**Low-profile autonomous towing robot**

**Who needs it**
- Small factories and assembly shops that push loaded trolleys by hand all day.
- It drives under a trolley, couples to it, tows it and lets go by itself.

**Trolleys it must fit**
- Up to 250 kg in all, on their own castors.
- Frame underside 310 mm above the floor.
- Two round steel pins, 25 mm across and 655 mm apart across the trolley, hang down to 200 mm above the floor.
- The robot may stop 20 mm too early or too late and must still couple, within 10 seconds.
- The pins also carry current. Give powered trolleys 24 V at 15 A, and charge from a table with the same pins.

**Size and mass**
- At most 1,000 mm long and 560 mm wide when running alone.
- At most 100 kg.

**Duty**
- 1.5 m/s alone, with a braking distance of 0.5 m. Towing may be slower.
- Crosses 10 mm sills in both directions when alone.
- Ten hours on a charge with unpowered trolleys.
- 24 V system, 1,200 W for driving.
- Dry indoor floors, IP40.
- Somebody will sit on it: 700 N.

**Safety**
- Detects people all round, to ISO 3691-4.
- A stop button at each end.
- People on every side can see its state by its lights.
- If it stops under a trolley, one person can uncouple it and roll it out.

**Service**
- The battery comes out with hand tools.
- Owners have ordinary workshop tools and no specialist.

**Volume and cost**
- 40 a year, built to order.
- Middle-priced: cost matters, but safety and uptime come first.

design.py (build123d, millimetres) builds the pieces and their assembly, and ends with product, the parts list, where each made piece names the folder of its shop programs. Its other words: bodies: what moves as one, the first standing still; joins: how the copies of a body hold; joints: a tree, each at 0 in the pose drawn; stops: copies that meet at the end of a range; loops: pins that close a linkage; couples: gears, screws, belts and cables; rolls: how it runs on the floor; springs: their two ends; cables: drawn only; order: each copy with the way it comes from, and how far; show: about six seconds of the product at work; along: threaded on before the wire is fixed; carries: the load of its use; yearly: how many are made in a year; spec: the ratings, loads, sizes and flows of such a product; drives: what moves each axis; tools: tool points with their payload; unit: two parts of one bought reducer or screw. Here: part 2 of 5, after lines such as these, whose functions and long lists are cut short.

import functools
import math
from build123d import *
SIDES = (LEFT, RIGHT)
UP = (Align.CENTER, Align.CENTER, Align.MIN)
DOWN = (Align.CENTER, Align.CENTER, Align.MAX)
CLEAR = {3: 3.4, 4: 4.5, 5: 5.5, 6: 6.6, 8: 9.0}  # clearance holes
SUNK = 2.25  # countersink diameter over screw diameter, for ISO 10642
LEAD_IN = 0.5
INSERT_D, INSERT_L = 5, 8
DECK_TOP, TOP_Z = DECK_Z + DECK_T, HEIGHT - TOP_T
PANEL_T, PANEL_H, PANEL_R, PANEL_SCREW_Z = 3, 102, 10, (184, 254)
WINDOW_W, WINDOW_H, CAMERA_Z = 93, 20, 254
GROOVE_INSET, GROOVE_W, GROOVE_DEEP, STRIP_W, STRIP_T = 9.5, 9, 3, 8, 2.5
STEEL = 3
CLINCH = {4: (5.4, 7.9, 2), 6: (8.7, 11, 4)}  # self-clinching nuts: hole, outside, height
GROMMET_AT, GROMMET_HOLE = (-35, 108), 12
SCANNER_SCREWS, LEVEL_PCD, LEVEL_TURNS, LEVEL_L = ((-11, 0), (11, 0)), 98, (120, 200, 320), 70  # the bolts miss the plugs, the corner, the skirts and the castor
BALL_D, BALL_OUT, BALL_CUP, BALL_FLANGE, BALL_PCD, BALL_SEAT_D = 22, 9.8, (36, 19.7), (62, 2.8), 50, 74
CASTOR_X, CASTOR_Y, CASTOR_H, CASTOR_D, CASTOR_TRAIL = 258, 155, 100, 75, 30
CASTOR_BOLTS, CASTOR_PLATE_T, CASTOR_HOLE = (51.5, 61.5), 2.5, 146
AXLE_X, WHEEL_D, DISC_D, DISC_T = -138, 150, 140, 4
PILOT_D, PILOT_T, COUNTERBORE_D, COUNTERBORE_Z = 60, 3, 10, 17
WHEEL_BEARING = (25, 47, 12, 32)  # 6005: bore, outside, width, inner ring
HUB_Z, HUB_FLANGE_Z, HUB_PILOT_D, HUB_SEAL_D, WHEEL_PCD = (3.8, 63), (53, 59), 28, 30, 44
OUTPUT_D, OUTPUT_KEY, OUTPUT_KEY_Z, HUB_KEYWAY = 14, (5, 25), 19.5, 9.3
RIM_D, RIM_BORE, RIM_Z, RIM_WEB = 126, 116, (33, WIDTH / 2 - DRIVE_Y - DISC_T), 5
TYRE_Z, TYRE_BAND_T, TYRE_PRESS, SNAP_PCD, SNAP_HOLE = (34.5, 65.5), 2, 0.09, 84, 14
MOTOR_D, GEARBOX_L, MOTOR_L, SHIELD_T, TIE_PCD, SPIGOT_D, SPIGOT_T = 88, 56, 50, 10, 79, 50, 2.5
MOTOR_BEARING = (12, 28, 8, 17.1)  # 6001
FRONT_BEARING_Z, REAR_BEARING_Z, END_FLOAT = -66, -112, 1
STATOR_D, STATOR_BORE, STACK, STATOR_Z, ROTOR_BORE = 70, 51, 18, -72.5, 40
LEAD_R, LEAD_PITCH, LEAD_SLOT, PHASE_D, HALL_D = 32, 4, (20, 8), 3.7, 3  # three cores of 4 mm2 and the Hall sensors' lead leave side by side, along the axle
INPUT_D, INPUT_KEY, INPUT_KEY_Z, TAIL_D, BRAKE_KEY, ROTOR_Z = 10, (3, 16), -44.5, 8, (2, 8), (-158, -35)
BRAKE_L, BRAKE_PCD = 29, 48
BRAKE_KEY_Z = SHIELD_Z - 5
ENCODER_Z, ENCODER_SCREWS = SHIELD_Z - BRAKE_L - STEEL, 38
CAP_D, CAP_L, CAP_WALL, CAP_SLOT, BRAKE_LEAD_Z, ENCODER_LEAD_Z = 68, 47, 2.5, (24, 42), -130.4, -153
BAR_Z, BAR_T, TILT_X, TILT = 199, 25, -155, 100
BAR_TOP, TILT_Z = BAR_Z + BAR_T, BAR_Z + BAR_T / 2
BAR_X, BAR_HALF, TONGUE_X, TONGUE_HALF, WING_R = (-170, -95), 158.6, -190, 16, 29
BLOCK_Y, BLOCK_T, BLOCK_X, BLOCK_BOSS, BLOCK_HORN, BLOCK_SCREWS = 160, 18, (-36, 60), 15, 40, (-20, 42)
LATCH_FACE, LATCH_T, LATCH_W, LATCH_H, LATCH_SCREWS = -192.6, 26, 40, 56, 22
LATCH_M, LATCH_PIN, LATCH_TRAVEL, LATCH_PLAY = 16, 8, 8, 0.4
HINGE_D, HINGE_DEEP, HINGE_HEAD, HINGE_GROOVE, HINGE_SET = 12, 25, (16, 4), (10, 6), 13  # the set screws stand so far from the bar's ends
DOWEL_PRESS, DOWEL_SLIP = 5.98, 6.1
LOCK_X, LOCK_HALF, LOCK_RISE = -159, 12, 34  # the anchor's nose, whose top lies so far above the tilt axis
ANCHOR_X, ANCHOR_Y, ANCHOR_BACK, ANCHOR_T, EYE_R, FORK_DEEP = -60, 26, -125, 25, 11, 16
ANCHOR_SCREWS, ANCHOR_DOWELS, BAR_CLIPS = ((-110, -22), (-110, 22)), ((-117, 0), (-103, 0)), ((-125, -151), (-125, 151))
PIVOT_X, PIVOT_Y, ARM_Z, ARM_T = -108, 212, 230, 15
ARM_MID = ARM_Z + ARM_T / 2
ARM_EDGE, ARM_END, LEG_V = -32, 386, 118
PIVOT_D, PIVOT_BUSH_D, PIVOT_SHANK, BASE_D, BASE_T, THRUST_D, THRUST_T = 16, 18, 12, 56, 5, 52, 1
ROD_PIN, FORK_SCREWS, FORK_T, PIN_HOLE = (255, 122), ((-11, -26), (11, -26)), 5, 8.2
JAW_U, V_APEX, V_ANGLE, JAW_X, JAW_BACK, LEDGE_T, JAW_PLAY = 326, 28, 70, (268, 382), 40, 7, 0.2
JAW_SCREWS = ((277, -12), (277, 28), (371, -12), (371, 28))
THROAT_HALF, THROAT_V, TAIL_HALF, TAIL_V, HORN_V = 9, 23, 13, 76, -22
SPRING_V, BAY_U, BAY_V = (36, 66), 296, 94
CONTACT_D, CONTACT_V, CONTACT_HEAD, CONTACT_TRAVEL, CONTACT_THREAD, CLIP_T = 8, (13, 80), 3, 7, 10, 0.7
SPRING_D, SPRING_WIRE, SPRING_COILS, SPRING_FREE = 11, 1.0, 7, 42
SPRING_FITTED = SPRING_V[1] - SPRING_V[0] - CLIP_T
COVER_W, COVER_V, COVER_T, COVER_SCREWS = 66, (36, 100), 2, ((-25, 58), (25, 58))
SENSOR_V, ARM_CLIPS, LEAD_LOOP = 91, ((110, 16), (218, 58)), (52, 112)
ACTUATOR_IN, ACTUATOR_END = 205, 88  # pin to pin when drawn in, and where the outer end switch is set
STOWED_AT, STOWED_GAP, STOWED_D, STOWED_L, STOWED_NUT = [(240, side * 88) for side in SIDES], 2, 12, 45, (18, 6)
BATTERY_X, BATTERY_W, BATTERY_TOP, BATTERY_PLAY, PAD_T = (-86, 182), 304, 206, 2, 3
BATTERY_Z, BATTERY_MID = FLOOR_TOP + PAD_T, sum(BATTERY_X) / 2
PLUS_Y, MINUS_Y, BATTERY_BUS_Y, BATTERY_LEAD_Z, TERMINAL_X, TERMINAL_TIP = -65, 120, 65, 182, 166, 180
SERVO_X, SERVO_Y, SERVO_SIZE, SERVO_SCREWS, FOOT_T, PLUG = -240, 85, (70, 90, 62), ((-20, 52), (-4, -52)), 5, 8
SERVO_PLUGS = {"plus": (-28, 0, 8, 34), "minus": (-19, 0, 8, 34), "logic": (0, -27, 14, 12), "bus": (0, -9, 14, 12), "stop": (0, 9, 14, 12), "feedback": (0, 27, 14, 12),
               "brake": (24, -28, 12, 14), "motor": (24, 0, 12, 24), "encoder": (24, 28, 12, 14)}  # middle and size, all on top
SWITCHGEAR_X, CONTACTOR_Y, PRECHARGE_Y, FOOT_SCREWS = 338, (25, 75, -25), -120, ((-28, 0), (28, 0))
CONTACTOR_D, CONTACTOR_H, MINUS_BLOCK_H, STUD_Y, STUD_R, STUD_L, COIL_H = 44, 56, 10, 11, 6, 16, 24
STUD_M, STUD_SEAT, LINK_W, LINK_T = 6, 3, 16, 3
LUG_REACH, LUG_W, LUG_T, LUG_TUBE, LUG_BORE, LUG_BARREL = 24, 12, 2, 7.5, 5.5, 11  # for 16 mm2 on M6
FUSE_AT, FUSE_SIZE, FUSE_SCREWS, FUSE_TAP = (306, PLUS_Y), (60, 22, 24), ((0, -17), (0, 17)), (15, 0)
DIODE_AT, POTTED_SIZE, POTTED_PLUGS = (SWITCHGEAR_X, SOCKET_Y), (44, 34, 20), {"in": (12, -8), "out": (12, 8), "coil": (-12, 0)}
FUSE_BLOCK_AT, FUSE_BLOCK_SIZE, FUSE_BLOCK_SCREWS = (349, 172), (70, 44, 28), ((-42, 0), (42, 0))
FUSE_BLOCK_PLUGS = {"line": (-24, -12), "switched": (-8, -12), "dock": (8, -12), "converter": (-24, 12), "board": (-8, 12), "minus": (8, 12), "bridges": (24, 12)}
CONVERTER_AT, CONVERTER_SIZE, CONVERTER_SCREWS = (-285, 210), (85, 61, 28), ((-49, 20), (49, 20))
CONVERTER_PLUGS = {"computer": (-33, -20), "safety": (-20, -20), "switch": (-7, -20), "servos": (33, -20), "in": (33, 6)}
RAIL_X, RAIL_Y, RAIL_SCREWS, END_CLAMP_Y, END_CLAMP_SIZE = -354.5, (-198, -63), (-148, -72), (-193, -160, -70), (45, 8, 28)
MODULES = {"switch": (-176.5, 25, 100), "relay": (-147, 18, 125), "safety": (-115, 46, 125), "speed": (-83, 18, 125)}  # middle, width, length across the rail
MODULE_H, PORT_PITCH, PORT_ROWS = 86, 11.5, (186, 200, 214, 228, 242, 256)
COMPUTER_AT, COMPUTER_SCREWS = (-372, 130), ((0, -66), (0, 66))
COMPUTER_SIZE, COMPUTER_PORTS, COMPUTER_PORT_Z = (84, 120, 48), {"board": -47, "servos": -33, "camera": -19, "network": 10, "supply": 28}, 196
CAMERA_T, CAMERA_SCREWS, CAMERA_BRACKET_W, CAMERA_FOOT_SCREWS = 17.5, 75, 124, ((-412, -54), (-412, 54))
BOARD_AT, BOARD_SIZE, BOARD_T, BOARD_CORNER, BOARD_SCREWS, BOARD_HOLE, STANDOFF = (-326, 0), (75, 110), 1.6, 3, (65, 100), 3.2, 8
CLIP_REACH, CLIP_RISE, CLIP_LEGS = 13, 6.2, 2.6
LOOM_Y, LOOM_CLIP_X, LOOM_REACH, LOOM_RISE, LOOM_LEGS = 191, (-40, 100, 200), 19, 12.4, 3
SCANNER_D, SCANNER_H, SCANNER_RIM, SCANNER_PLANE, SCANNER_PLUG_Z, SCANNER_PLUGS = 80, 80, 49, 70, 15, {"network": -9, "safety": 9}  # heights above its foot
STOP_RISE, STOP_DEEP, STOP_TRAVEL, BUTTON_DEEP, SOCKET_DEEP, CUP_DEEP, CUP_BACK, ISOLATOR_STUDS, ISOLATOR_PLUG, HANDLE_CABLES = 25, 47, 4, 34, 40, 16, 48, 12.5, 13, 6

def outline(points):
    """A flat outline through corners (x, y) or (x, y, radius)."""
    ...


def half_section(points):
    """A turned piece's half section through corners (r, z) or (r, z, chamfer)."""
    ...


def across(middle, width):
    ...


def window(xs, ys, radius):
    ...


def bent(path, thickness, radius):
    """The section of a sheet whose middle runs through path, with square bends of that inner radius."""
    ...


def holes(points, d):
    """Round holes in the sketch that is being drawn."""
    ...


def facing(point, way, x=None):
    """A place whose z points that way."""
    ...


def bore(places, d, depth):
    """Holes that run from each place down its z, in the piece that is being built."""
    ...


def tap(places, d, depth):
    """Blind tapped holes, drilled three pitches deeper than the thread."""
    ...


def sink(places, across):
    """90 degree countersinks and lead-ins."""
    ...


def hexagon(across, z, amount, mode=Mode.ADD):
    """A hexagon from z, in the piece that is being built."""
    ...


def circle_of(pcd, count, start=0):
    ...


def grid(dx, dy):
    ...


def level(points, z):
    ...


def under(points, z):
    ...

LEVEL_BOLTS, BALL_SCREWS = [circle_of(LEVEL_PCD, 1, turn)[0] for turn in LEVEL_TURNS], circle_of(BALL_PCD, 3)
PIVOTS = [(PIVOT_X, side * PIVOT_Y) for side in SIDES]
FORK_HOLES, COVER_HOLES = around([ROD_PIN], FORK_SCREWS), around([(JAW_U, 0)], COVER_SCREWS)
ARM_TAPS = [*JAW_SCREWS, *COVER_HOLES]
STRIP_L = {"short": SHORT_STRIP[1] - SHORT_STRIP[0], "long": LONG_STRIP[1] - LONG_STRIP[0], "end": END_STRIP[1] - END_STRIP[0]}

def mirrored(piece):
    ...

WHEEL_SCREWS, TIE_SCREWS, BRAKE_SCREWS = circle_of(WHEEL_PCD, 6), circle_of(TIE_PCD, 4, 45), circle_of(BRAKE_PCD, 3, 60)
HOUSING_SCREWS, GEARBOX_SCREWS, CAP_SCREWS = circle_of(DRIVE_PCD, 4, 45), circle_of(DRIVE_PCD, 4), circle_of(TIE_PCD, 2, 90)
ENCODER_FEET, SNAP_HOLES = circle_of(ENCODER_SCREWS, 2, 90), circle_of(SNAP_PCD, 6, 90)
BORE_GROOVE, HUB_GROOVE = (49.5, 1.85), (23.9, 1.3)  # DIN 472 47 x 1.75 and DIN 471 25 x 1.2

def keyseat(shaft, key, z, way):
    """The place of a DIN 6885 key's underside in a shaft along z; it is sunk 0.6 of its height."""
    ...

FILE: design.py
def cut_keyseat(place, key):
    with BuildSketch(Plane(place)) as seat:
        SlotOverall(key[1], key[0])
    extrude(seat.sketch, key[0], mode=Mode.SUBTRACT)


INPUT_SEAT, BRAKE_SEAT, OUTPUT_SEAT = keyseat(INPUT_D, INPUT_KEY, INPUT_KEY_Z, -1), keyseat(TAIL_D, BRAKE_KEY, BRAKE_KEY_Z, -1), keyseat(OUTPUT_D, OUTPUT_KEY, OUTPUT_KEY_Z, 1)
JOURNAL_D, DRUM_D = MOTOR_BEARING[0] + 0.01, ROTOR_BORE - 0.03
FRONT_JOURNAL, REAR_JOURNAL = (FRONT_BEARING_Z, FRONT_BEARING_Z + MOTOR_BEARING[2] + 1), (REAR_BEARING_Z - 1, REAR_BEARING_Z + MOTOR_BEARING[2])


def make_rotor_shaft():
    journal, drum, tail, nose = JOURNAL_D / 2, DRUM_D / 2, TAIL_D / 2 - 0.005, INPUT_D / 2 - 0.005
    collar, drum_end = STATOR_Z + 2, STATOR_Z - STACK - 2
    with BuildPart() as shaft:
        revolve(half_section([(0, ROTOR_Z[0]), (tail, ROTOR_Z[0], LEAD_IN), (tail, REAR_JOURNAL[0]), (journal, REAR_JOURNAL[0], LEAD_IN), (journal, REAR_JOURNAL[1]), (8, REAR_JOURNAL[1]), (8, drum_end),
                              (drum, drum_end, LEAD_IN), (drum, collar), (drum + 2, collar), (drum + 2, collar + 2), (8, collar + 2), (8, FRONT_JOURNAL[0]), (journal, FRONT_JOURNAL[0]),
                              (journal, FRONT_JOURNAL[1], LEAD_IN), (nose, FRONT_JOURNAL[1]), (nose, ROTOR_Z[1], LEAD_IN), (0, ROTOR_Z[1])]), Axis.Z)
        cut_keyseat(INPUT_SEAT, INPUT_KEY)
        cut_keyseat(BRAKE_SEAT, BRAKE_KEY)
    return shaft.part


def make_encoder_plate():
    with BuildPart() as plate:
        with BuildSketch():
            Circle(30)
            holes([(0, 0)], 12)
            holes(BRAKE_SCREWS, CLEAR[3])
            holes(ENCODER_FEET, 3)  # tapped M3
        extrude(amount=STEEL)
    return plate.part


def make_motor_cap():
    with BuildPart() as cap:
        Cylinder(CAP_D / 2, CAP_L, align=DOWN)
        fillet(cap.edges().group_by(Axis.Z)[0], 4)
        with BuildSketch():
            SlotCenterToCenter(TIE_PCD, 9, rotation=90)
            holes(CAP_SCREWS, CLEAR[4])
        extrude(amount=-3)
        bore([(0, 0, 0)], CAP_D - 2 * CAP_WALL, CAP_L - CAP_WALL)
        extrude(Plane.YZ * window(across(0, CAP_SLOT[0]), (-CAP_SLOT[1], 10), 4), CAP_D, mode=Mode.SUBTRACT)  # open at the rim, so that the cap slides on past the leads
    return cap.part


# ---- Cross bar ----
BAR_ENDS, LATCH_HOLE = [facing((TILT_X, side * BAR_HALF, BAR_T / 2), (0, side, 0)) for side in SIDES], facing((TONGUE_X, 0, BAR_T / 2), (-1, 0, 0))
BLOCK_THREAD, CLIP_THREAD, LATCH_DEEP = 18, 10, 10
HINGE_SCREWS, HINGE_WALL = [(TILT_X, side * (BAR_HALF - HINGE_SET)) for side in SIDES], (BAR_T - HINGE_D) / 2
LOCK_WAY = Vector(-math.cos(math.radians(TILT)), 0, math.sin(math.radians(TILT)))  # what faces the plunger once the bar is raised
LOCK_HOLE = facing(Vector(TILT_X, 0, -BAR_T / 2) + LOCK_WAY * (LOCK_RISE / LOCK_WAY.Z + 1), LOCK_WAY)


def make_cross_bar():
    nose, wing, tip = PIVOT_X - WING_R, PIVOT_X + WING_R, PIVOT_Y + WING_R
    half = [(TONGUE_X, TONGUE_HALF, 3), (BAR_X[0], TONGUE_HALF, 8), (BAR_X[0], BAR_HALF, 3), (nose, BAR_HALF, 5.5), (nose, tip, 26), (wing, tip, 26), (wing, 175, 20), (BAR_X[1], 135, 20)]
    with BuildPart() as bar:
        with BuildSketch():
            add(outline(half + [(x, -y, r) for x, y, r in half[::-1]]))
            for side in SIDES:
                add(window((BAR_X[0] + 14, BAR_X[1] - 14), (side * 88 - 38, side * 88 + 38), 10), mode=Mode.SUBTRACT)
            holes(PIVOTS, PIVOT_SHANK)  # H7
            holes(ANCHOR_DOWELS, DOWEL_PRESS)
            holes(ANCHOR_SCREWS, 8)  # tapped M8
        extrude(amount=BAR_T)
        sink(level(PIVOTS, BAR_T), PIVOT_SHANK + 2 * LEAD_IN)
        sink(level(ANCHOR_DOWELS, BAR_T), 6 + 2 * LEAD_IN)
        bore(BAR_ENDS, HINGE_D, HINGE_DEEP)  # H7
        sink(BAR_ENDS, HINGE_D + 2 * LEAD_IN)
        bore(level(HINGE_SCREWS, BAR_T), 5, BAR_T / 2)  # tapped M5
        tap(level(BAR_CLIPS, BAR_T), 4, CLIP_THREAD)
        bore([LATCH_HOLE], LATCH_PIN + LATCH_PLAY, LATCH_DEEP)
        sink([LATCH_HOLE], LATCH_PIN + LATCH_PLAY + 2 * LEAD_IN)
    return bar.part


HINGE_BUSH_D, HINGE_PLAY = 14, 0.6
HINGE_GRIP = BLOCK_Y + BLOCK_T + HINGE_PLAY - BAR_HALF


def make_hinge_pin():
    """z = 0 lies on the bar's end. It sits in a reamed hole, and a set screw bears in its groove."""
    r, root, head, tip, (near, far) = HINGE_D / 2 - 0.015, HINGE_GROOVE[0] / 2, HINGE_HEAD[0] / 2, 2 - HINGE_DEEP, across(-HINGE_SET, HINGE_GROOVE[1])
    top = HINGE_GRIP + HINGE_HEAD[1]
    with BuildPart() as pin:
        revolve(half_section([(0, tip), (r, tip, 1), (r, near), (root, near), (root, far), (r, far), (r, HINGE_GRIP), (head, HINGE_GRIP), (head, top, LEAD_IN), (0, top)]), Axis.Z)
    return pin.part


def make_hinge_block():
    """Lies flat, about the tilt axis. The bar rests on the pad when down, and on the horn when raised past centre."""
    foot, pad, turn = DECK_TOP - TILT_Z, BAR_T / 2, math.radians(TILT)
    horn = (BLOCK_HORN * math.cos(turn) - pad * math.sin(turn), BLOCK_HORN * math.sin(turn) + pad * math.cos(turn))
    root = (-pad * math.sin(turn), pad * math.cos(turn))
    with BuildPart() as block:
        with BuildSketch() as flat:
            add(outline([(BLOCK_X[0], foot, 1), (BLOCK_X[1], foot, 1), (BLOCK_X[1], -pad, 2), (0, -pad), root, (*horn, 2), (BLOCK_X[0], horn[1], 8)]))
            Circle(BLOCK_BOSS)
            fillet([v for v in flat.vertices() if abs(math.hypot(v.X, v.Y) - BLOCK_BOSS) < 0.01 and not (v.X > 0 and abs(v.Y) < 1)], 3.2)
            holes([(0, 0)], HINGE_BUSH_D)  # H7
        extrude(amount=BLOCK_T)
        sink([(0, 0, BLOCK_T), *under([(0, 0)], 0)], HINGE_BUSH_D + 2 * LEAD_IN)
        tap([facing((x, foot, BLOCK_T / 2), (0, -1, 0)) for x in BLOCK_SCREWS], 8, BLOCK_THREAD)
    return block.part


def make_latch_block():
    with BuildPart() as block:
        with BuildSketch():
            add(outline([(-LATCH_W / 2, 0, 1), (LATCH_W / 2, 0, 1), (LATCH_W / 2, LATCH_H, 12), (-LATCH_W / 2, LATCH_H, 12)]))
            holes([(0, TILT_Z - DECK_TOP)], LATCH_M)  # tapped M16 x 1.5
        extrude(amount=LATCH_T)
        tap([facing((side * LATCH_SCREWS / 2, 0, LATCH_T / 2), (0, -1, 0)) for side in SIDES], 8, BLOCK_THREAD)
    return block.part


def make_actuator_anchor():
    half = ANCHOR_Y + EYE_R
    flank = [(LOCK_X, LOCK_HALF, 4), (ANCHOR_BACK, LOCK_HALF, 6), (ANCHOR_BACK, half, 5), (ANCHOR_X + EYE_R, half, EYE_R)]
    with BuildPart() as anchor:
        with BuildSketch():
            add(outline(flank + [(x, -y, r) for x, y, r in flank[::-1]]))
            holes([(ANCHOR_X, side * ANCHOR_Y) for side in SIDES], PIN_HOLE)
            holes(ANCHOR_SCREWS, CLEAR[8])
            holes(ANCHOR_DOWELS, DOWEL_SLIP)
        extrude(amount=ANCHOR_T)
        sink([(ANCHOR_X, side * ANCHOR_Y, ANCHOR_T) for side in SIDES], PIN_HOLE + 2 * LEAD_IN)
        with Locations((ANCHOR_X, 0, ARM_MID - BAR_TOP)):
            Box(2 * FORK_DEEP, 100, ARM_T, mode=Mode.SUBTRACT)  # the fork for both rear eyes
        with Locations((ANCHOR_BACK, 0, LOCK_RISE - BAR_T / 2)):  # the nose, in which the plunger locks the raised bar
            Box(ANCHOR_BACK - LOCK_X, 100, ANCHOR_T, align=(Align.MAX, Align.CENTER, Align.MIN), mode=Mode.SUBTRACT)
        bore([LOCK_HOLE], LATCH_PIN + LATCH_PLAY, LATCH_DEEP)
    return anchor.part


# ---- Arms ----
def v_half(v):
    """Half the V's width at v."""
    return (V_APEX - v) * math.tan(math.radians(V_ANGLE / 2))


THROAT_START = V_APEX - THROAT_HALF / math.tan(math.radians(V_ANGLE / 2))
LINER = TAIL_HALF - THROAT_HALF  # the jaw lines the arm's own V by this much


@functools.cache
def make_left_arm():
    p, out = JAW_PLAY, ARM_EDGE - 10
    front, back = JAW_U - TAIL_HALF - p, JAW_U + TAIL_HALF + p
    with BuildPart() as arm:
        with BuildSketch():
            add(outline([(-26, -29, 12), (55, -29, 12), (65, ARM_EDGE, 12), (JAW_U, ARM_EDGE), (JAW_U, HORN_V + p), (ARM_END, HORN_V + p, 1), (ARM_END, 60, 30), (368, LEG_V, 12),
                         (292, LEG_V, 8), (280, 107, 8), (228, 107, 8), (190, 45, 30), (-26, 29, 24)]))
            add(outline([(JAW_U - v_half(out) - LINER - p, out), (ARM_END - 2, out), (ARM_END - 2, HORN_V + p), (JAW_U + v_half(HORN_V) + LINER + p, HORN_V + p, 4), (back, THROAT_START, 4),
                         (back, BAY_V, 3.5), (BAY_U, BAY_V, 3.5), (BAY_U, TAIL_V, 3.5), (front, TAIL_V, 3.5), (front, THROAT_START, 4)]), mode=Mode.SUBTRACT)
            holes([(0, 0)], PIVOT_BUSH_D)  # H7
            holes(FORK_HOLES, CLEAR[6])
            holes(ARM_TAPS, 4)  # tapped M4
        extrude(amount=ARM_T)
        with BuildSketch(Plane.XY.offset(LEDGE_T)):  # the jaw's rebate
            add(outline([(JAW_X[0] - p, out), (JAW_X[1] + p, out), (JAW_X[1] + p, JAW_BACK + p, 3.5), (back, JAW_BACK + p, 3.5), (back, JAW_BACK + 8), (front, JAW_BACK + 8), (front, JAW_BACK + p, 3.5), (JAW_X[0] - p, JAW_BACK + p, 3.5)]))
        extrude(amount=ARM_T, mode=Mode.SUBTRACT)
        sink([(0, 0, ARM_T), *under([(0, 0)], 0)], PIVOT_BUSH_D + 2 * LEAD_IN)
        tap(under(ARM_CLIPS, 0), 4, CLIP_THREAD)
        bore([facing((JAW_U, LEG_V, ARM_T / 2), (0, 1, 0))], 8, LEG_V - BAY_V)  # tapped M8 x 1 for the sensor
    return arm.part


def make_right_arm():
    return mirrored(make_left_arm())


@functools.cache
def make_left_jaw():
    front, back = JAW_U - TAIL_HALF, JAW_U + TAIL_HALF
    with BuildPart() as jaw:
        with BuildSketch(Plane.XY.offset(LEDGE_T)):  # what lies in the rebate
            add(outline([(JAW_X[0], ARM_EDGE), (JAW_X[1], ARM_EDGE, 1), (JAW_X[1], JAW_BACK, 4), (back, JAW_BACK, 3.2), (back, TAIL_V, 2), (front, TAIL_V, 2), (front, JAW_BACK, 3.2), (JAW_X[0], JAW_BACK, 4)]))
            holes(JAW_SCREWS, CLEAR[4])
        extrude(amount=ARM_T - LEDGE_T)
        with BuildSketch():  # the liner and the contact's housing, which pass through the arm
            add(outline([(JAW_U - v_half(ARM_EDGE) - LINER, ARM_EDGE), (JAW_X[1], ARM_EDGE, 1), (JAW_X[1], HORN_V), (JAW_U + v_half(HORN_V) + LINER, HORN_V, 3.2), (back, THROAT_START, 4), (back, TAIL_V, 2), (front, TAIL_V, 2), (front, THROAT_START, 4)]))
        extrude(amount=LEDGE_T)
        with BuildSketch():  # the V for a trolley pin of 25, and the spring's room
            out = ARM_EDGE - 5
            add(outline([(JAW_U - v_half(out), out), (JAW_U + v_half(out), out), (JAW_U + THROAT_HALF, THROAT_START), (JAW_U + THROAT_HALF, THROAT_V, 3.2), (JAW_U - THROAT_HALF, THROAT_V, 3.2), (JAW_U - THROAT_HALF, THROAT_START)]))
            add(window((JAW_U - 9.5, JAW_U + 9.5), SPRING_V, 3.2))
        extrude(amount=ARM_T, mode=Mode.SUBTRACT)
        sink(level(JAW_SCREWS, ARM_T), SUNK * 4)
        bore([facing((JAW_U, TAIL_V, ARM_T / 2), (0, 1, 0))], CONTACT_D, TAIL_V - THROAT_V + 1)
    return jaw.part


def make_right_jaw():
    return mirrored(make_left_jaw())


def make_contact_cover():
    with BuildPart() as cover:
        with BuildSketch():
            add(window((-COVER_W / 2, COVER_W / 2), COVER_V, 3))
            holes(COVER_SCREWS, CLEAR[4])
        extrude(amount=COVER_T)
    return cover.part


def make_contact_shaft():
    """z is v. The head meets the trolley's pin."""
    (tip, tail), r, clip = CONTACT_V, CONTACT_D / 2 - 0.05, SPRING_V[0]
    with BuildPart() as shaft:
        revolve(half_section([(0, tip), (5.5, tip, 1), (5.5, tip + CONTACT_HEAD), (r, tip + CONTACT_HEAD), (r, clip - 0.1), (3, clip - 0.1), (3, clip + CLIP_T), (r, clip + CLIP_T), (r, tail, 0.3), (0, tail)]), Axis.Z)
        tap([(0, 0, tail)], 4, CONTACT_THREAD)
    return shaft.part

def make_contact_spring():
    with BuildPart() as spring:
        Cylinder(SPRING_D / 2, SPRING_FITTED, align=UP)
        Cylinder(SPRING_D / 2 - SPRING_WIRE, SPRING_FITTED, align=UP, mode=Mode.SUBTRACT)
    return spring.part


PIVOT_SHIM, PIVOT_PLAY = (22, PIVOT_D + 0.1, 0.3), 0.1  # DIN 988, picked at assembly for an end play of 0.05 to 0.1, so that the thrust washers hold the arm level
PIVOT_JOURNAL, PIVOT_HEAD = ARM_T + 2 * THRUST_T + BASE_T + PIVOT_SHIM[2] + PIVOT_PLAY, (22, 6)
PIVOT_L, PIVOT_SHANK_L, PIVOT_M, PIVOT_THREAD, PIVOT_WASHER = 47, 28, 10, 16, (20, 10.5, 2)


def make_arm_pivot():
    """Turned from hexagon bar. Its shoulder, on z = 0, is drawn down on the base by a locknut.."""
    journal, shank, top, corner = PIVOT_D / 2 - 0.025, PIVOT_SHANK / 2 - 0.015, PIVOT_JOURNAL + PIVOT_HEAD[1], PIVOT_HEAD[0] / 2 + 2
    with BuildPart() as pivot:
        revolve(half_section([(0, -PIVOT_L), (PIVOT_M / 2, -PIVOT_L, 1), (PIVOT_M / 2, -PIVOT_SHANK_L), (shank, -PIVOT_SHANK_L, LEAD_IN), (shank, 0), (journal, 0, LEAD_IN),
                              (journal, PIVOT_JOURNAL), (corner, PIVOT_JOURNAL), (corner, top, 2), (0, top)]), Axis.Z)
        hexagon(PIVOT_HEAD[0], -PIVOT_L, PIVOT_L + top, Mode.INTERSECT)
    return pivot.part


def ring(outside, inside, high):
    with BuildPart() as part:
        with BuildSketch():
            Circle(outside / 2)
            holes([(0, 0)], inside)
        extrude(amount=high)
    return part.part


def make_pivot_base():
    return ring(BASE_D, PIVOT_SHANK + 0.3, BASE_T)


def make_pivot_cap():
    return ring(THRUST_D, PIVOT_D + 0.4, BASE_T)


def make_thrust_washer():
    return ring(THRUST_D, 24.5, THRUST_T)  # round the bush's flange


def make_fork_plate():
    """Two of these hold the actuator's rod on the arm's short leg."""
    (x, y) = FORK_SCREWS[1]
    with BuildPart() as plate:
        with BuildSketch():
            add(outline([(-x - 9, y - 9, 8), (x + 9, y - 9, 8), (x + 9, y + 6, 8), (EYE_R - 1, EYE_R, 9), (1 - EYE_R, EYE_R, 9), (-x - 9, y + 6, 8)]))
            holes([(0, 0)], PIN_HOLE)
            holes(FORK_SCREWS, CLEAR[6])
        extrude(amount=FORK_T)
    return plate.part


def make_coupling_board():
    """Two actuator bridges, the contact sensors' inputs, the dock contactor's switch and the light's, on CAN.."""
    with BuildPart() as board:
        with BuildSketch():
            RectangleRounded(*BOARD_SIZE, BOARD_CORNER)
            holes(grid(*BOARD_SCREWS), BOARD_HOLE)
        extrude(amount=BOARD_T)
    return board.part


# ---- Standard parts ----
SOCKET_HEAD = {3: 5.5, 4: 7, 5: 8.5, 6: 10, 8: 13}
BUTTON_HEAD = {3: 5.7, 4: 7.6, 5: 9.5, 6: 10.5, 8: 14}
LOCKNUT = {6: (10, 5.2, 7), 8: (13, 6.8, 9.2), 10: (16, 8.4, 11.4)}  # across flats, hexagon, height
LEVEL_NUT = (10, 5.2)  # ISO 4032 M6


def screw(d, length, head, key):
    with BuildPart() as part:
        revolve(half_section([(0, -length), (d / 2, -length, 0.1 * d), *head, (0, head[-1][1])]), Axis.Z)
        hexagon(key, head[-1][1], -0.45 * d, Mode.SUBTRACT)
    return part.part


def socket_screw(d, length):
    """ISO 4762."""
    return screw(d, length, [(d / 2, 0), (SOCKET_HEAD[d] / 2, 0), (SOCKET_HEAD[d] / 2, d, 0.1 * d)], 0.78 * d)


def button_screw(d, length):
    """ISO 7380."""
    r, k = BUTTON_HEAD[d] / 2, 0.55 * d
    return screw(d, length, [(d / 2, 0), (r, 0), (r, 0.15 * k), (0.9 * r, 0.42 * k), (0.7 * r, 0.75 * k), (0.42 * r, k)], 0.62 * d)


def sunk_screw(d, length):
    """ISO 10642."""
    return screw(d, length, [(d / 2, -0.62 * d), (1.12 * d, 0)], 0.62 * d)


def set_screw(d, length):
    """ISO 4026."""
    return screw(d, length, [(d / 2, 0)], d / 2)


def make_levelling_bolt():
    """ISO 4017 M6."""
    with BuildPart() as bolt:
        revolve(half_section([(0, -LEVEL_L), (3, -LEVEL_L, 0.6), (3, 0), (0, 0)]), Axis.Z)
        hexagon(LEVEL_NUT[0], 0, 4)
    return bolt.part


def nut(d, across, high, collar=0):
    with BuildPart() as part:
        hexagon(across, 0, high)
        Cylinder(0.47 * across, max(high, collar), align=UP)
        bore([(0, 0, 20)], d, 20)
    return part.part


def locknut(d):
    """ISO 7040."""
    return nut(d, *LOCKNUT[d])


def turned(*points):
    with BuildPart() as part:
        revolve(half_section(list(points)), Axis.Z)
    return part.part


def clinch_nut(d):
    shank, outside, high = CLINCH[d]
    return turned((d / 2, -0.9), (shank / 2, -0.9), (shank / 2, 0), (outside / 2, 0), (outside / 2, high), (d / 2, high))


def make_insert():
    return turned((2, -INSERT_L), (INSERT_D / 2, -INSERT_L), (INSERT_D / 2, 0), (2, 0))


def make_dowel():
    return turned((0, 0), (3, 0, 0.6), (3, 16, 0.6), (0, 16))


def raceway(bearing, play):
    r, wide = bearing[3] / 2 + 6 * play, bearing[2]
    near, far = across(wide / 2, 2 - 2 * play)
    return [(r, 0), (r, near), (r - 1, near), (r - 1, far), (r, far), (r, wide)]


def inner_ring(bearing):
    return turned(*raceway(bearing, 0), (bearing[0] / 2, bearing[2]), (bearing[0] / 2, 0))


def outer_ring(bearing):
    return turned(*raceway(bearing, 0.05), (bearing[1] / 2, bearing[2]), (bearing[1] / 2, 0))


def make_motor_grommet():
    """Oval, and pushed into the end shield's slot; z = 0 lies on the shield's back."""
    long, wide = LEAD_SLOT
    with BuildPart() as grommet:
        for grow, amount in ((0.3, SHIELD_T - 1), (3, -1.5)):  # sleeve and flange
            with BuildSketch():
                SlotOverall(long + grow, wide + grow, rotation=90)
                SlotOverall(4 * LEAD_PITCH, LEAD_PITCH, rotation=90, mode=Mode.SUBTRACT)
            extrude(amount=amount)
    return grommet.part


def make_preload_washer():
    r, t, bow = MOTOR_BEARING[1] / 2 - 0.3, 0.3, 105
    with BuildPart() as washer:
        with BuildSketch(Plane.XZ):
            with Locations((0, END_FLOAT + 0.1 - bow)):
                Circle(bow)
                Circle(bow - t, mode=Mode.SUBTRACT)
        extrude(amount=2 * r, both=True)
        Cylinder(r, 4 * END_FLOAT, mode=Mode.INTERSECT)
        Cylinder(r - 2.5, 4 * END_FLOAT, mode=Mode.SUBTRACT)
    return washer.part


def make_e_clip():
    with BuildPart() as clip:
        with BuildSketch():
            Circle(6)
            holes([(0, 0)], 6)
            Rectangle(6, 5.2, align=(Align.MIN, Align.CENTER), mode=Mode.SUBTRACT)
        extrude(amount=CLIP_T)
    return clip.part


def shaft_circlip(groove, thick, lug, back, hole, wide, gap):
    """DIN 471, sprung into its groove."""
    inner, across = groove / 2, (gap + wide) / 2
    with BuildPart() as clip:
        with BuildSketch() as flat:
            with Locations((0, 0.2 * back)):
                Circle(inner + 0.8 * back)
            with Locations((-across, -0.6 * inner), (across, -0.6 * inner)):
                Rectangle(wide, inner + lug, align=(Align.CENTER, Align.MAX))
            Circle(inner + lug, mode=Mode.INTERSECT)
            Circle(inner, mode=Mode.SUBTRACT)
            Rectangle(gap, inner + 2 * lug, align=(Align.CENTER, Align.MAX), mode=Mode.SUBTRACT)
            fillet(flat.vertices(), 0.15 * back)
            holes([(side * across, -math.sqrt((inner + lug - hole) ** 2 - across ** 2)) for side in SIDES], hole)
        extrude(amount=thick)
    return clip.part


def make_bore_circlip():
    """DIN 472 47 x 1.75."""
    outer, lug, back, hole, gap = BORE_GROOVE[0] / 2, 6.4, 4.4, 2.5, 7.3
    reach, across = outer - lug + hole, gap / 2 + hole
    turn = math.asin(across / reach)
    with BuildPart() as clip:
        with BuildSketch() as flat:
            Circle(outer + back)
            holes([(0, -0.2 * back)], 2 * outer - 1.6 * back)
            with Locations(Rot(0, 0, math.degrees(turn)) * Pos(-gap / 4, -outer)):
                Rectangle(2 * hole + gap / 2, 2 * lug)
            mirror(about=Plane.YZ)
            Circle(outer, mode=Mode.INTERSECT)
            Rectangle(gap, 2 * outer, align=(Align.CENTER, Align.MAX), mode=Mode.SUBTRACT)
            fillet(flat.vertices(), 0.2 * back)
            holes([(side * across, -reach * math.cos(turn)) for side in SIDES], hole)
        extrude(amount=1.75)
    return clip.part


def parallel_key(key):
    """DIN 6885 A."""
    with BuildPart() as part:
        with BuildSketch():
            SlotOverall(key[1], key[0])
        extrude(amount=key[0])
        chamfer(part.edges().group_by(Axis.Z)[0] + part.edges().group_by(Axis.Z)[-1], 0.2)
    return part.part


def flanged_bush(inside, outside, length, flange):
    return turned((inside / 2, 1 - length), (outside / 2, 1 - length, 0.46), (outside / 2, 0), (flange / 2, 0), (flange / 2, 1), (inside / 2, 1, 0.3))


def make_shaft_seal():
    r, wide = HUB_SEAL_D / 2, 7
    room = WHEEL_BEARING[1] / 2 - r
    case = [(0.93, 0), (1, 0.1), (1, 0.9), (0.93, 1), (0.76, 1), (0.72, 0.95), (0.72, 0.28)]
    lip = [(0.3, 0.28), (0.25, 0.42), (0.3, 0.56), (0.41, 0.66), (0.3, 0.76), (0.36, 0.8), (0.36, 0.88), (0.3, 0.95), (0.23, 0.95), (0, 0.72), (0.2, 0.28), (0.22, 0)]
    return turned(*[(r + a * room, b * wide) for a, b in case], *[(r + a * wide, b * wide) for a, b in lip])


CLEVIS_GRIP = ANCHOR_T + 0.6  # from the head to the groove


def make_clevis_pin():
    near, far = -CLEVIS_GRIP, -CLEVIS_GRIP - CLIP_T - 0.05
    return turned((0, -30), (4, -30, 0.8), (4, far), (3, far), (3, near), (4, near), (4, 0), (7, 0), (7, 3, 1), (0, 3))


def make_standoff():
    with BuildPart() as standoff:
        revolve(half_section([(0, -6), (1.5, -6, 0.3), (1.5, -0.75), (1.18, -0.75), (1.18, 0), (3.25, 0, 0.44), (3.25, STANDOFF, 0.44), (0, STANDOFF)]), Axis.Z)
        with BuildSketch(Plane.XY.offset(-6)):
            RegularPolygon(2.75, 6, major_radius=False, rotation=30)
        extrude(amount=STANDOFF + 6, mode=Mode.INTERSECT)
        bore([(0, 0, STANDOFF)], 3, 6)
    return standoff.part


def p_clip(bundle, wide, hole, reach, rise, legs):
    """The cable runs along y, and the screw is at +x."""
    band, end = rise - bundle / 2, reach + wide / 2
    with BuildPart() as clip:
        with BuildSketch(Plane.XZ):
            with Locations((0, rise)):
                Circle(rise)
            Rectangle(end, legs, align=Align.MIN)
            holes([(0, rise)], bundle)
            with Locations((0, band)):
                Rectangle(end, legs - 2 * band, align=Align.MIN, mode=Mode.SUBTRACT)
        extrude(amount=wide / 2, both=True)
        fillet(clip.edges().filter_by(Axis.Z).group_by(Axis.X)[-1], 0.4 * wide)
        bore([(reach, 0, legs)], hole, legs)
    return clip.part


def make_cable_clip():
    return p_clip(10, 10, 4.4, CLIP_REACH, CLIP_RISE, CLIP_LEGS)


def make_loom_clip():
    return p_clip(22, 12, 5.3, LOOM_REACH, LOOM_RISE, LOOM_LEGS)


def make_grommet():
    r, back = GROMMET_HOLE / 2 - 0.05, -STEEL - 0.1
    with BuildPart() as grommet:
        revolve(half_section([(4.8, back - 3), (r - 0.3, back - 3), (r + 0.5, back - 0.5), (r + 0.5, back), (r, back), (r, 0), (7.5, 0), (7.5, 1.5, 0.5), (4.8, 1.5, 0.5)]), Axis.Z)
        with PolarLocations(0, 2):
            Box(2 * GROMMET_HOLE, 1.5, 3 - back, align=DOWN, mode=Mode.SUBTRACT)
    return grommet.part


TERMINAL_L, TERMINAL_AXIS, TERMINAL_DIP = 21.8, 2.8, 20


def make_ring_terminal():
    with BuildPart() as terminal:
        with BuildSketch():
            Circle(4.75)
            Rectangle(8.1, 4.8, align=(Align.MIN, Align.CENTER))
            holes([(0, 0)], 4.3)
        extrude(amount=1)
        with BuildSketch(Plane.YZ.offset(7.5)):
            with Locations((0, TERMINAL_AXIS)):
                Circle(3.35)
        extrude(amount=TERMINAL_L - 7.5)
        bore([facing((TERMINAL_L, 0, TERMINAL_AXIS), (1, 0, 0))], 5.4, 8)
    return terminal.part


def make_power_lug():
    """Its palm lies on z = 0, and the cable leaves along x."""
    neck = LUG_REACH - LUG_BARREL
    with BuildPart() as lug:
        with BuildSketch():
            Circle(LUG_W / 2)
            Rectangle(neck + 1, LUG_W, align=(Align.MIN, Align.CENTER))
            holes([(0, 0)], STUD_M + 0.4)
        extrude(amount=LUG_T)
        with BuildSketch(Plane.YZ.offset(neck)), Locations((0, LUG_TUBE / 2)):
            Circle(LUG_TUBE / 2 - 0.01)
        extrude(amount=LUG_BARREL)
        bore([facing((LUG_REACH, 0, LUG_TUBE / 2), (1, 0, 0))], LUG_BORE, LUG_BARREL - 2)
    return lug.part


STUD_NUT = (10, 6, 14.2)  # DIN 6923 M6: across flats, height, flange


def make_stud_nut():
    flats, high, flange = STUD_NUT
    with BuildPart() as flanged:
        hexagon(flats, 0, high)
        revolve(half_section([(0, 0), (flange / 2, 0), (flange / 2, 1.1), (flats / 2 - 0.2, 2), (0, 2)]), Axis.Z)
        bore([(0, 0, high)], STUD_M, high)
    return flanged.part


def make_plunger_body():
    with BuildPart() as body:
        revolve(half_section([(0, -LATCH_T), (LATCH_M / 2, -LATCH_T, 0.9), (LATCH_M / 2, 0), (0, 0)]), Axis.Z)
        hexagon(19, 0, 8)
        bore([(0, 0, 8)], LATCH_PIN + 0.06, LATCH_T + 8)
    return body.part


def make_plunger():
    r, tip = LATCH_PIN / 2, -LATCH_T - LATCH_TRAVEL
    return turned((0, tip), (r, tip, 0.6), (r, 8.3), (9.6, 8.3), (9.9, 16.5), (14.6, 24.3), (15.5, 27.2), (14.4, 30.3), (8.5, 35.7), (0, 37.3))


# ---- Bought units of the running gear ----
CASTOR_AXLE = Pos(-CASTOR_TRAIL, 0, CASTOR_D / 2 - CASTOR_H) * Rot(90, 0, 0)
RACE_D, RACE_H, FORK_GAP = 50, 9, 32


def make_castor_plate():
    t, low = CASTOR_PLATE_T, -2 * CASTOR_PLATE_T - RACE_H - 0.2
    with BuildPart() as plate:
        with BuildSketch():
            RectangleRounded(77, 67, 6.25)
            holes(grid(*CASTOR_BOLTS[::-1]), 8.2)
        extrude(amount=-t)
        revolve(half_section([(0, -t), (18, -t), (23, -t - 4), (5, -t - 4), (5, low), (7.4, low), (4.8, low - 2.4), (0, low - 2.4)]), Axis.Z)  # upper race and king pin
    return plate.part


def make_castor_fork():
    t = CASTOR_PLATE_T
    top = -t - RACE_H
    leg = (FORK_GAP + t) / 2
    with BuildPart() as fork:
        extrude(Plane.YZ * bent([(-leg, -CASTOR_H), (-leg, top - t / 2), (leg, top - t / 2), (leg, -CASTOR_H)], t, 1.5 * t), CASTOR_D, both=True)
        with BuildSketch(Plane.XZ):
            with Locations((-CASTOR_TRAIL, CASTOR_D / 2 - CASTOR_H)):
                Circle(10.4)
            with Locations((0, top - RACE_H / 2)):
                Rectangle(RACE_D, RACE_H)
            make_hull()
        extrude(amount=CASTOR_D, both=True, mode=Mode.INTERSECT)
        with Locations((0, 0, top)):
            Cone(RACE_D / 2, 23, RACE_H / 2, align=UP)
        bore([(0, 0, 0)], 10.2, 3 * RACE_H)
        with Locations(CASTOR_AXLE):
            Cylinder(4, FORK_GAP + 2 * t + 12.8)
        for side in SIDES:  # the axle's head and nut
            with BuildSketch(Plane(CASTOR_AXLE).offset(side * (leg + t / 2))):
                RegularPolygon(6.4, 6, major_radius=False)
            extrude(amount=side * 5.2)
    return fork.part


def make_castor_wheel():
    half = [(CASTOR_D / 2, 12.5, 2.5), (28.5, 12.5), (24.7, 5), (9.2, 5), (9.2, FORK_GAP / 2 - 0.2), (4.1, FORK_GAP / 2 - 0.2)]
    with BuildPart() as wheel:
        with Locations(CASTOR_AXLE):
            add(turned(*half, *[(p[0], -p[1], *p[2:]) for p in half[::-1]]))
    return wheel.part


BALL_Z = BALL_D / 2 - BALL_OUT


def make_nose_ball_housing():
    """Its flange seats on z = 0, and the ball looks down."""
    (cup, high), (flange, t) = BALL_CUP, BALL_FLANGE
    with BuildPart() as housing:
        revolve(Plane.XZ * outline([(0, high), (cup / 2, high, 4), (cup / 2, 0), (flange / 2, 0), (flange / 2, -t), (12, -t), (11, -t - 0.5), (0, -t - 0.5)]), Axis.Z)
        with Locations((0, 0, BALL_Z)):
            Sphere(BALL_D / 2 + 0.1, mode=Mode.SUBTRACT)
        bore(level(BALL_SCREWS, 0), CLEAR[4], t)
    return housing.part


def make_nose_ball():
    with BuildPart() as ball:
        with Locations((0, 0, BALL_Z)):
            Sphere(BALL_D / 2)
    return ball.part


def make_tyre_band():
    seat, outside = (RIM_D - TYRE_PRESS) / 2, RIM_D / 2 + TYRE_BAND_T
    return turned((seat, TYRE_Z[0], LEAD_IN), (outside, TYRE_Z[0]), (outside, TYRE_Z[1]), (seat, TYRE_Z[1], LEAD_IN))


def make_tyre():
    band = RIM_D / 2 + TYRE_BAND_T
    return turned((band, TYRE_Z[0]), (WHEEL_D / 2, TYRE_Z[0], 2), (WHEEL_D / 2, TYRE_Z[1], 2), (band, TYRE_Z[1]))


SUN_Z, SUN_COLLAR, SUN_TIP, CARRIER_Z, GEARBOX_THREAD = (-53, -29.5), -40, -18, (-29.4, -8.1), 12


def make_gearbox_case():
    r, back = MOTOR_D / 2, SPIGOT_T - GEARBOX_L
    with BuildPart() as case:
        revolve(half_section([(10.2, back), (SPIGOT_D / 2, back), (SPIGOT_D / 2, -GEARBOX_L), (r, -GEARBOX_L, 1), (r, 0, 1), (PILOT_D / 2 - 0.02, 0), (PILOT_D / 2 - 0.02, PILOT_T, LEAD_IN), (12.7, PILOT_T),
                              (12.7, CARRIER_Z[1] + 0.3), (30.3, CARRIER_Z[1] + 0.3), (30.3, CARRIER_Z[0] - 0.3), (14.2, CARRIER_Z[0] - 0.3), (14.2, SUN_COLLAR - 0.05), (10.2, SUN_COLLAR - 0.05)]), Axis.Z)
        bore(level(GEARBOX_SCREWS, 0) + under(TIE_SCREWS, -GEARBOX_L), 5, GEARBOX_THREAD)
    return case.part


def make_gearbox_input():
    with BuildPart() as sun:
        revolve(half_section([(INPUT_D / 2, SUN_Z[0], 0.3), (10, SUN_Z[0]), (10, SUN_COLLAR), (14, SUN_COLLAR), (14, SUN_Z[1]), (6, SUN_Z[1]), (6, SUN_TIP), (0, SUN_TIP), (0, SUN_Z[1] - 3), (INPUT_D / 2, SUN_Z[1] - 3)]), Axis.Z)
        with Locations((0, 0, SUN_Z[1] - 3)):
            Box(INPUT_D / 2 + 1.4, INPUT_KEY[0], GEARBOX_L, align=(Align.MAX, Align.CENTER, Align.MAX), mode=Mode.SUBTRACT)
    return sun.part


def make_gearbox_output():
    r = OUTPUT_D / 2 - 0.005
    with BuildPart() as carrier:
        revolve(half_section([(0, SUN_TIP + 0.5), (6.3, SUN_TIP + 0.5), (6.3, CARRIER_Z[0]), (30, CARRIER_Z[0]), (30, CARRIER_Z[1]), (12.5, CARRIER_Z[1]), (12.5, PILOT_T), (r, PILOT_T), (r, 35, LEAD_IN), (0, 35)]), Axis.Z)
        cut_keyseat(OUTPUT_SEAT, OUTPUT_KEY)
    return carrier.part


SLOTS, POLES, WINDING, PAD_H = 18, 20, 5, 4


def make_stator():
    with BuildPart() as stator:
        add(ring(STATOR_D, STATOR_BORE, STACK))
        with PolarLocations(STATOR_BORE / 2, SLOTS):
            Box(2.4, 1.2, STACK, align=UP, mode=Mode.SUBTRACT)
    return stator.part


def make_windings():
    inner, outer = STATOR_BORE / 2 + 1.3, STATOR_D / 2 - 2
    with BuildPart() as windings:
        for foot, tip in ((0, -WINDING), (STACK, STACK + WINDING)):
            revolve(half_section([(inner, foot), (outer, foot), (outer, tip, 1.5), (inner, tip, 1.5)]), Axis.Z)
            with Locations((0, 0, tip)), PolarLocations((inner + outer) / 2, SLOTS):
                Box(outer - inner + 2, 1, 1.5 * WINDING, mode=Mode.SUBTRACT)
    return windings.part


def make_hall_board():
    with BuildPart() as board:
        with BuildSketch(Plane.XY.offset(STACK + WINDING)):
            Circle(STATOR_D / 2 - 3)
            holes([(0, 0)], STATOR_BORE + 0.8)
            Rectangle(STATOR_D, STATOR_D, align=(Align.MAX, Align.CENTER), mode=Mode.SUBTRACT)
        extrude(amount=1.2)
        with Locations((LEAD_R - 1, 0, STACK + WINDING)):
            Box(6, 4 * LEAD_PITCH - 1, PAD_H, align=UP)  # the leads' pads
    return board.part


def make_magnet_ring():
    outer = STATOR_BORE / 2 - 0.6
    with BuildPart() as rotor:
        revolve(half_section([(ROTOR_BORE / 2, -2), (outer, -2), (outer, STACK + 2), (ROTOR_BORE / 2, STACK + 2)]), Axis.Z)
        with PolarLocations(outer, POLES):
            Box(5.4, 0.5, 4 * STACK, mode=Mode.SUBTRACT)
    return rotor.part


BRAKE_D, BRAKE_DISC, ARMATURE, BRAKE_POSTS = 56, 5, 3, circle_of(BRAKE_PCD, 3, 90)


def make_brake_body():
    low = BRAKE_DISC + ARMATURE + 0.15
    with BuildPart() as body:
        revolve(half_section([(7.5, low), (BRAKE_D / 2, low), (BRAKE_D / 2, BRAKE_L, 0.55), (17.3, BRAKE_L), (17.3, BRAKE_L - 0.8), (7.5, BRAKE_L - 0.8)]), Axis.Z)
        with Locations(*BRAKE_POSTS):
            Cylinder(2.75, low + 1, align=UP)
        bore(level(BRAKE_POSTS, BRAKE_L), 3.2, BRAKE_L)
    return body.part


def make_brake_armature():
    with BuildPart() as plate:
        with BuildSketch(Plane.XY.offset(BRAKE_DISC)):
            Circle(BRAKE_D / 2 - 0.5)
            holes([(0, 0)], 15)
            holes(BRAKE_POSTS, 5.9)
        extrude(amount=ARMATURE)
    return plate.part


def make_brake_disc():
    with BuildPart() as disc:
        revolve(half_section([(TAIL_D / 2, 0), (20.25, 0), (20.25, BRAKE_DISC), (7, BRAKE_DISC), (7, 10), (TAIL_D / 2, 10)]), Axis.Z)
        Box(BRAKE_KEY[0], TAIL_D / 2 + 1, 10, align=(Align.CENTER, Align.MIN, Align.MIN), mode=Mode.SUBTRACT)
    return disc.part


ENCODER_D, ENCODER_H, ENCODER_EAR = 30, 10, 3
SET_SCREW = facing((-TAIL_D / 2 - 2.995, 0, -ENCODER_H / 2), (-1, 0, 0))


def make_encoder_case():
    with BuildPart() as case:
        Cylinder(ENCODER_D / 2, ENCODER_H, align=DOWN)
        with BuildSketch():
            SlotCenterToCenter(ENCODER_SCREWS, 8, rotation=90)
            holes(ENCODER_FEET, 3.2)
        extrude(amount=-ENCODER_EAR)
        with Locations((ENCODER_D / 2, 0, ENCODER_LEAD_Z - ENCODER_Z)):
            Box(PLUG, 9, 6)
        bore([(0, 0, 0)], 14.4, ENCODER_H)
        bore([SET_SCREW * Pos(0, 0, ENCODER_D / 2 - 7)], 3.6, ENCODER_D / 2)
    return case.part


def make_encoder_hub():
    with BuildPart() as hub:
        revolve(half_section([(TAIL_D / 2, -9), (7, -9), (7, -1), (TAIL_D / 2, -1, 0.3)]), Axis.Z)
        bore([SET_SCREW * Pos(0, 0, 1)], 3, 5)
    return hub.part


# ---- Actuators: the rear pin lies along y, the rod along z and the motor at -x ----
EYE_T, ROD_D, TUBE_D, CAN_D, CAN_OFF, GEAR_Z, GLAND_TIP, RELEASE_OFF = ARM_T - 0.4, 20, 33, 38, 38, (14, 44), 4, 50


def make_actuator_case():
    top = ACTUATOR_IN - 24
    with BuildPart() as case:
        with BuildSketch(Plane.XY.offset(GEAR_Z[0])):
            with Locations((-CAN_OFF / 2, 0)):
                SlotCenterToCenter(CAN_OFF, CAN_D + 6)
        extrude(amount=GEAR_Z[1] - GEAR_Z[0])
        fillet(case.edges().group_by(Axis.Z)[0] + case.edges().group_by(Axis.Z)[-1], 2.5)
        with BuildSketch(Plane.XZ):  # rear eye
            Circle(ROD_D / 2)
            Rectangle(ROD_D, GEAR_Z[0], align=(Align.CENTER, Align.MIN))
            holes([(0, 0)], PIN_HOLE)
        extrude(amount=EYE_T / 2, both=True)
        revolve(half_section([(0, GEAR_Z[1]), (TUBE_D / 2, GEAR_Z[1]), (TUBE_D / 2, top - 14), (TUBE_D / 2 + 1.5, top - 14), (TUBE_D / 2 + 1.5, top, 1), (0, top)]), Axis.Z)  # tube and wiper cap
        for off, d in ((CAN_OFF, 10), (RELEASE_OFF, 8)):  # the lead's gland, and the ferrule of the cable that declutches the screw
            with Locations((-off, 0, GLAND_TIP)):
                Cylinder(d / 2, GEAR_Z[0] - GLAND_TIP, align=UP)
        bore([(0, 0, top)], ROD_D + 0.3, top - GEAR_Z[1])
    return case.part


def make_actuator_motor():
    with BuildPart() as motor:
        with Locations((-CAN_OFF, 0, GEAR_Z[1])):
            Cylinder(CAN_D / 2 - 2, 70, align=UP)
        fillet(motor.edges().group_by(Axis.Z)[-1], 3)
    return motor.part


def make_actuator_rod():
    with BuildPart() as rod:
        with BuildSketch(Plane.XZ):
            with Locations((0, ACTUATOR_IN)):
                Circle(ROD_D / 2 - 1)
                Rectangle(ROD_D - 2, 24, align=(Align.CENTER, Align.MAX))
            holes([(0, ACTUATOR_IN)], PIN_HOLE)
        extrude(amount=EYE_T / 2, both=True)
        revolve(half_section([(0, GEAR_Z[1] + 2), (ROD_D / 2, GEAR_Z[1] + 2), (ROD_D / 2, ACTUATOR_IN - 20), (0, ACTUATOR_IN - 20)]), Axis.Z)
    return rod.part


SENSOR_L = 35


def make_sensor():
    return turned((0, 0), (4, 0, 0.5), (4, SENSOR_L, 0.5), (0, SENSOR_L))


STOWED_THREAD = STOWED_L - 7


def make_stowed_sensor():
    """Its lead leaves at z = 0, and its plastic cap looks up.."""
    r = STOWED_D / 2
    return turned((0, 0), (r, 0, 0.5), (r, STOWED_THREAD), (r - 0.8, STOWED_THREAD), (r - 0.8, STOWED_L, 0.5), (0, STOWED_L))


# ---- Bought electrics, with their plugs ----
def block(xs, ys, zs, radius=1):
    """A box with round upright edges, in the piece that is being built."""
    extrude(Pos(0, 0, zs[0]) * window(xs, ys, radius), zs[1] - zs[0], dir=(0, 0, 1))


def foot(screws, wide):
    """A unit's foot, from one M4 screw to the other."""
    a, b = (Vector(p) for p in screws)
    with BuildSketch() as flat:
        SlotCenterPoint((a + b) / 2, b, wide)
        holes(screws, CLEAR[4])
    extrude(flat.sketch, FOOT_T)


def make_battery():
    step, ledge = TERMINAL_X - 15, BATTERY_LEAD_Z - 6
    with BuildPart() as battery:
        block(BATTERY_X, across(0, BATTERY_W), (BATTERY_Z, ledge), 8)
        block((BATTERY_X[0], step), across(0, BATTERY_W), (ledge, BATTERY_TOP), 8)
        fillet(battery.edges().group_by(Axis.Z)[-1], 4)
        for y in (PLUS_Y, MINUS_Y):  # M8 terminals under their boots
            block((TERMINAL_X - 10, TERMINAL_TIP), across(y, 20), (ledge, ledge + 16), 4)
        block((TERMINAL_X, TERMINAL_TIP), across(BATTERY_BUS_Y, 12), (ledge, ledge + 11))  # the protection board's plug
        with Locations(*[(x, side * (BATTERY_W / 2 - 30), BATTERY_TOP) for x in (BATTERY_MID - 80, BATTERY_MID + 65) for side in SIDES]):
            Box(60, 24, 22, align=DOWN, mode=Mode.SUBTRACT)  # grips
    return battery.part


def make_servo_drive():
    long, wide, high = SERVO_SIZE
    with BuildPart() as servo:
        block(across(0, long), across(0, wide), (0, high), 3)
        with Locations(*[(x, side * wide / 2, high / 2) for side in SIDES for x in range(-24, 25, 8)]):
            Box(4, 12, high, mode=Mode.SUBTRACT)  # fins
        foot(SERVO_SCREWS, 12)
        for x, y, *size in SERVO_PLUGS.values():
            block(across(x, size[0]), across(y, size[1]), (high, high + PLUG))
    return servo.part


def studs(places):
    """Threaded terminals on their seats, in the piece that is being built."""
    with Locations(*places):
        Cylinder(STUD_R, STUD_SEAT, align=UP)
        Cylinder(STUD_M / 2, STUD_L, align=UP)


CONTACTOR_POLES, ISOLATOR_POLES = [Pos(0, side * STUD_Y, CONTACTOR_H) for side in SIDES], under([(side * ISOLATOR_STUDS, 0) for side in SIDES], -CUP_BACK)


def make_contactor():
    with BuildPart() as contactor:
        foot(FOOT_SCREWS, 14)
        revolve(half_section([(0, 0), (CONTACTOR_D / 2, 0), (CONTACTOR_D / 2, CONTACTOR_H, 2), (0, CONTACTOR_H)]), Axis.Z)
        studs(CONTACTOR_POLES)
        block((-CONTACTOR_D / 2 - 1, 0), across(0, 12), across(COIL_H, 8))
    return contactor.part


def make_minus_block():
    with BuildPart() as stud:
        foot(FOOT_SCREWS, 14)
        revolve(half_section([(0, 0), (16, 0), (12, MINUS_BLOCK_H), (0, MINUS_BLOCK_H)]), Axis.Z)
        with Locations((0, 0, MINUS_BLOCK_H)):
            Cylinder(STUD_R, STUD_L, align=UP)  # the stud with its nut and lugs
    return stud.part


def make_fuse_holder():
    """Its cover takes the lugs at both ends, and the charging lead's from above, on the output stud.."""
    long, wide, high = FUSE_SIZE
    with BuildPart() as holder:
        foot(FUSE_SCREWS, 14)
        block(across(0, long), across(0, wide), (0, high), 3)
        with Locations((*FUSE_TAP, high)):
            Box(10, 10, PLUG, align=UP)
    return holder.part


def cased(size, screws, plugs):
    """A unit on two feet, with its plugs on top.."""
    long, wide, high = size
    with BuildPart() as case:
        foot(screws, 13)
        block(across(0, long), across(0, wide), (0, high), 3)
        with Locations(*level(plugs, high)):
            Box(10, 10, PLUG, align=UP)
    return case.part


def make_precharge_relay():
    return cased(POTTED_SIZE, FOOT_SCREWS, POTTED_PLUGS.values())


def make_charging_diode():
    return cased(POTTED_SIZE, FOOT_SCREWS, [POTTED_PLUGS["in"], POTTED_PLUGS["out"]])

def make_fuse_block():
    return cased(FUSE_BLOCK_SIZE, FUSE_BLOCK_SCREWS, FUSE_BLOCK_PLUGS.values())


def make_converter():
    return cased(CONVERTER_SIZE, CONVERTER_SCREWS, CONVERTER_PLUGS.values())


RAIL_W, RAIL_H = 35, 7.5  # EN 60715


def make_rail():
    half = [(RAIL_W / 2, RAIL_H - 0.5), (13, RAIL_H - 0.5), (13, 0.5)]
    with BuildPart() as rail:
        extrude(Plane.XZ.offset(-RAIL_Y[1]) * bent(half + [(-x, z) for x, z in half[::-1]], 1, 0.8), RAIL_Y[1] - RAIL_Y[0])
        bore([(0, y, 1) for y in RAIL_SCREWS], CLEAR[4], 1)
    return rail.part


def port_columns(name):
    count = int(MODULES[name][1] // PORT_PITCH)
    return [(k - (count - 1) / 2) * PORT_PITCH for k in range(count)]


def on_rail(long, wide, high):
    """A case that clips over the rail's lips, in the piece that is being built."""
    half = [(RAIL_W / 2 + 1, 0), (RAIL_W / 2 - 0.5, RAIL_H - 2.5), (RAIL_W / 2 - 0.5, RAIL_H - 1), (RAIL_W / 2, RAIL_H - 1), (RAIL_W / 2, RAIL_H)]
    block(across(0, long), across(0, wide - 0.2), (2, RAIL_H + high))
    extrude(Plane.XZ * outline(half + [(-x, z) for x, z in half[::-1]]), wide, both=True, mode=Mode.SUBTRACT)


def rail_module(name):
    _, wide, long = MODULES[name]
    with BuildPart() as module:
        on_rail(long, wide, MODULE_H)
        with Locations(*[(long / 2, y, z - DECK_TOP) for y in port_columns(name) for z in PORT_ROWS]):
            Box(2 * PLUG, 9.5, 10)
    return module.part


def make_end_clamp():
    with BuildPart() as clamp:
        on_rail(*END_CLAMP_SIZE)
    return clamp.part


def make_computer():
    long, wide, high = COMPUTER_SIZE
    with BuildPart() as computer:
        foot(COMPUTER_SCREWS, 14)
        block(across(0, long), across(0, wide), (0, high), 4)
        with Locations(*[(x, 0, high) for x in range(-32, 25, 8)]):
            Box(4, wide, 20, mode=Mode.SUBTRACT)  # fins
        with Locations(*[(long / 2, y, COMPUTER_PORT_Z - DECK_TOP) for y in COMPUTER_PORTS.values()]):
            Box(2 * PLUG, 12, 10)
        with Locations(*[(long / 2 - 8, side * (wide / 2 - 12), high) for side in SIDES]):
            Cylinder(4.5, 38, align=UP)  # aerials
    return computer.part


CAMERA_LENSES = (-37.5, 0, 37.5)


def make_camera():
    """Looks along z from its back; the bezel fills the panels' window."""
    front = CAMERA_T + 2 * PANEL_T - 1
    with BuildPart() as camera:
        block(across(0, WINDOW_W - 2), across(0, 28), (0, CAMERA_T), 10)
        with BuildSketch(Plane.XY.offset(CAMERA_T)):
            SlotOverall(WINDOW_W - 0.6, WINDOW_H - 0.6)
        extrude(amount=front - CAMERA_T)
        bore([(x, 0, front) for x in CAMERA_LENSES], 9, 2)
        bore(under([(side * CAMERA_SCREWS / 2, 0) for side in SIDES], 0), 4, 8)
        block(across(0, 11), across(0, 7), (-PLUG, 0), 3)
    return camera.part


def make_camera_lens():
    return turned((0, -2), (4.5, -2), (4.5, -0.6), (2.5, -0.25), (0, -0.1))


def make_scanner():
    """Its plugs point along y; only its rim shows."""
    r = SCANNER_D / 2
    with BuildPart() as scanner:
        revolve(half_section([(0, 0), (r, 0, 2), (r, SCANNER_RIM, 1), (27, SCANNER_RIM), (31, SCANNER_H - 3), (31, SCANNER_H, 1), (0, SCANNER_H)]), Axis.Z)
        with Locations(*[facing((x, r - 5, SCANNER_PLUG_Z), (0, 1, 0)) for x in SCANNER_PLUGS.values()]):
            Cylinder(7.5, PLUG + 5, align=UP)
        bore(under(SCANNER_SCREWS, 0), 5, 10)
    return scanner.part


def led_strip(kind):
    with BuildPart() as strip:
        Box(STRIP_L[kind], STRIP_W, STRIP_T, align=DOWN)
    return strip.part


# Panel units seat on z = 0, with the panel and its liner behind.
PANELS, COLLAR_H, NUT_H, STOP_BLOCK = 2 * PANEL_T, 11.5, 5, 26
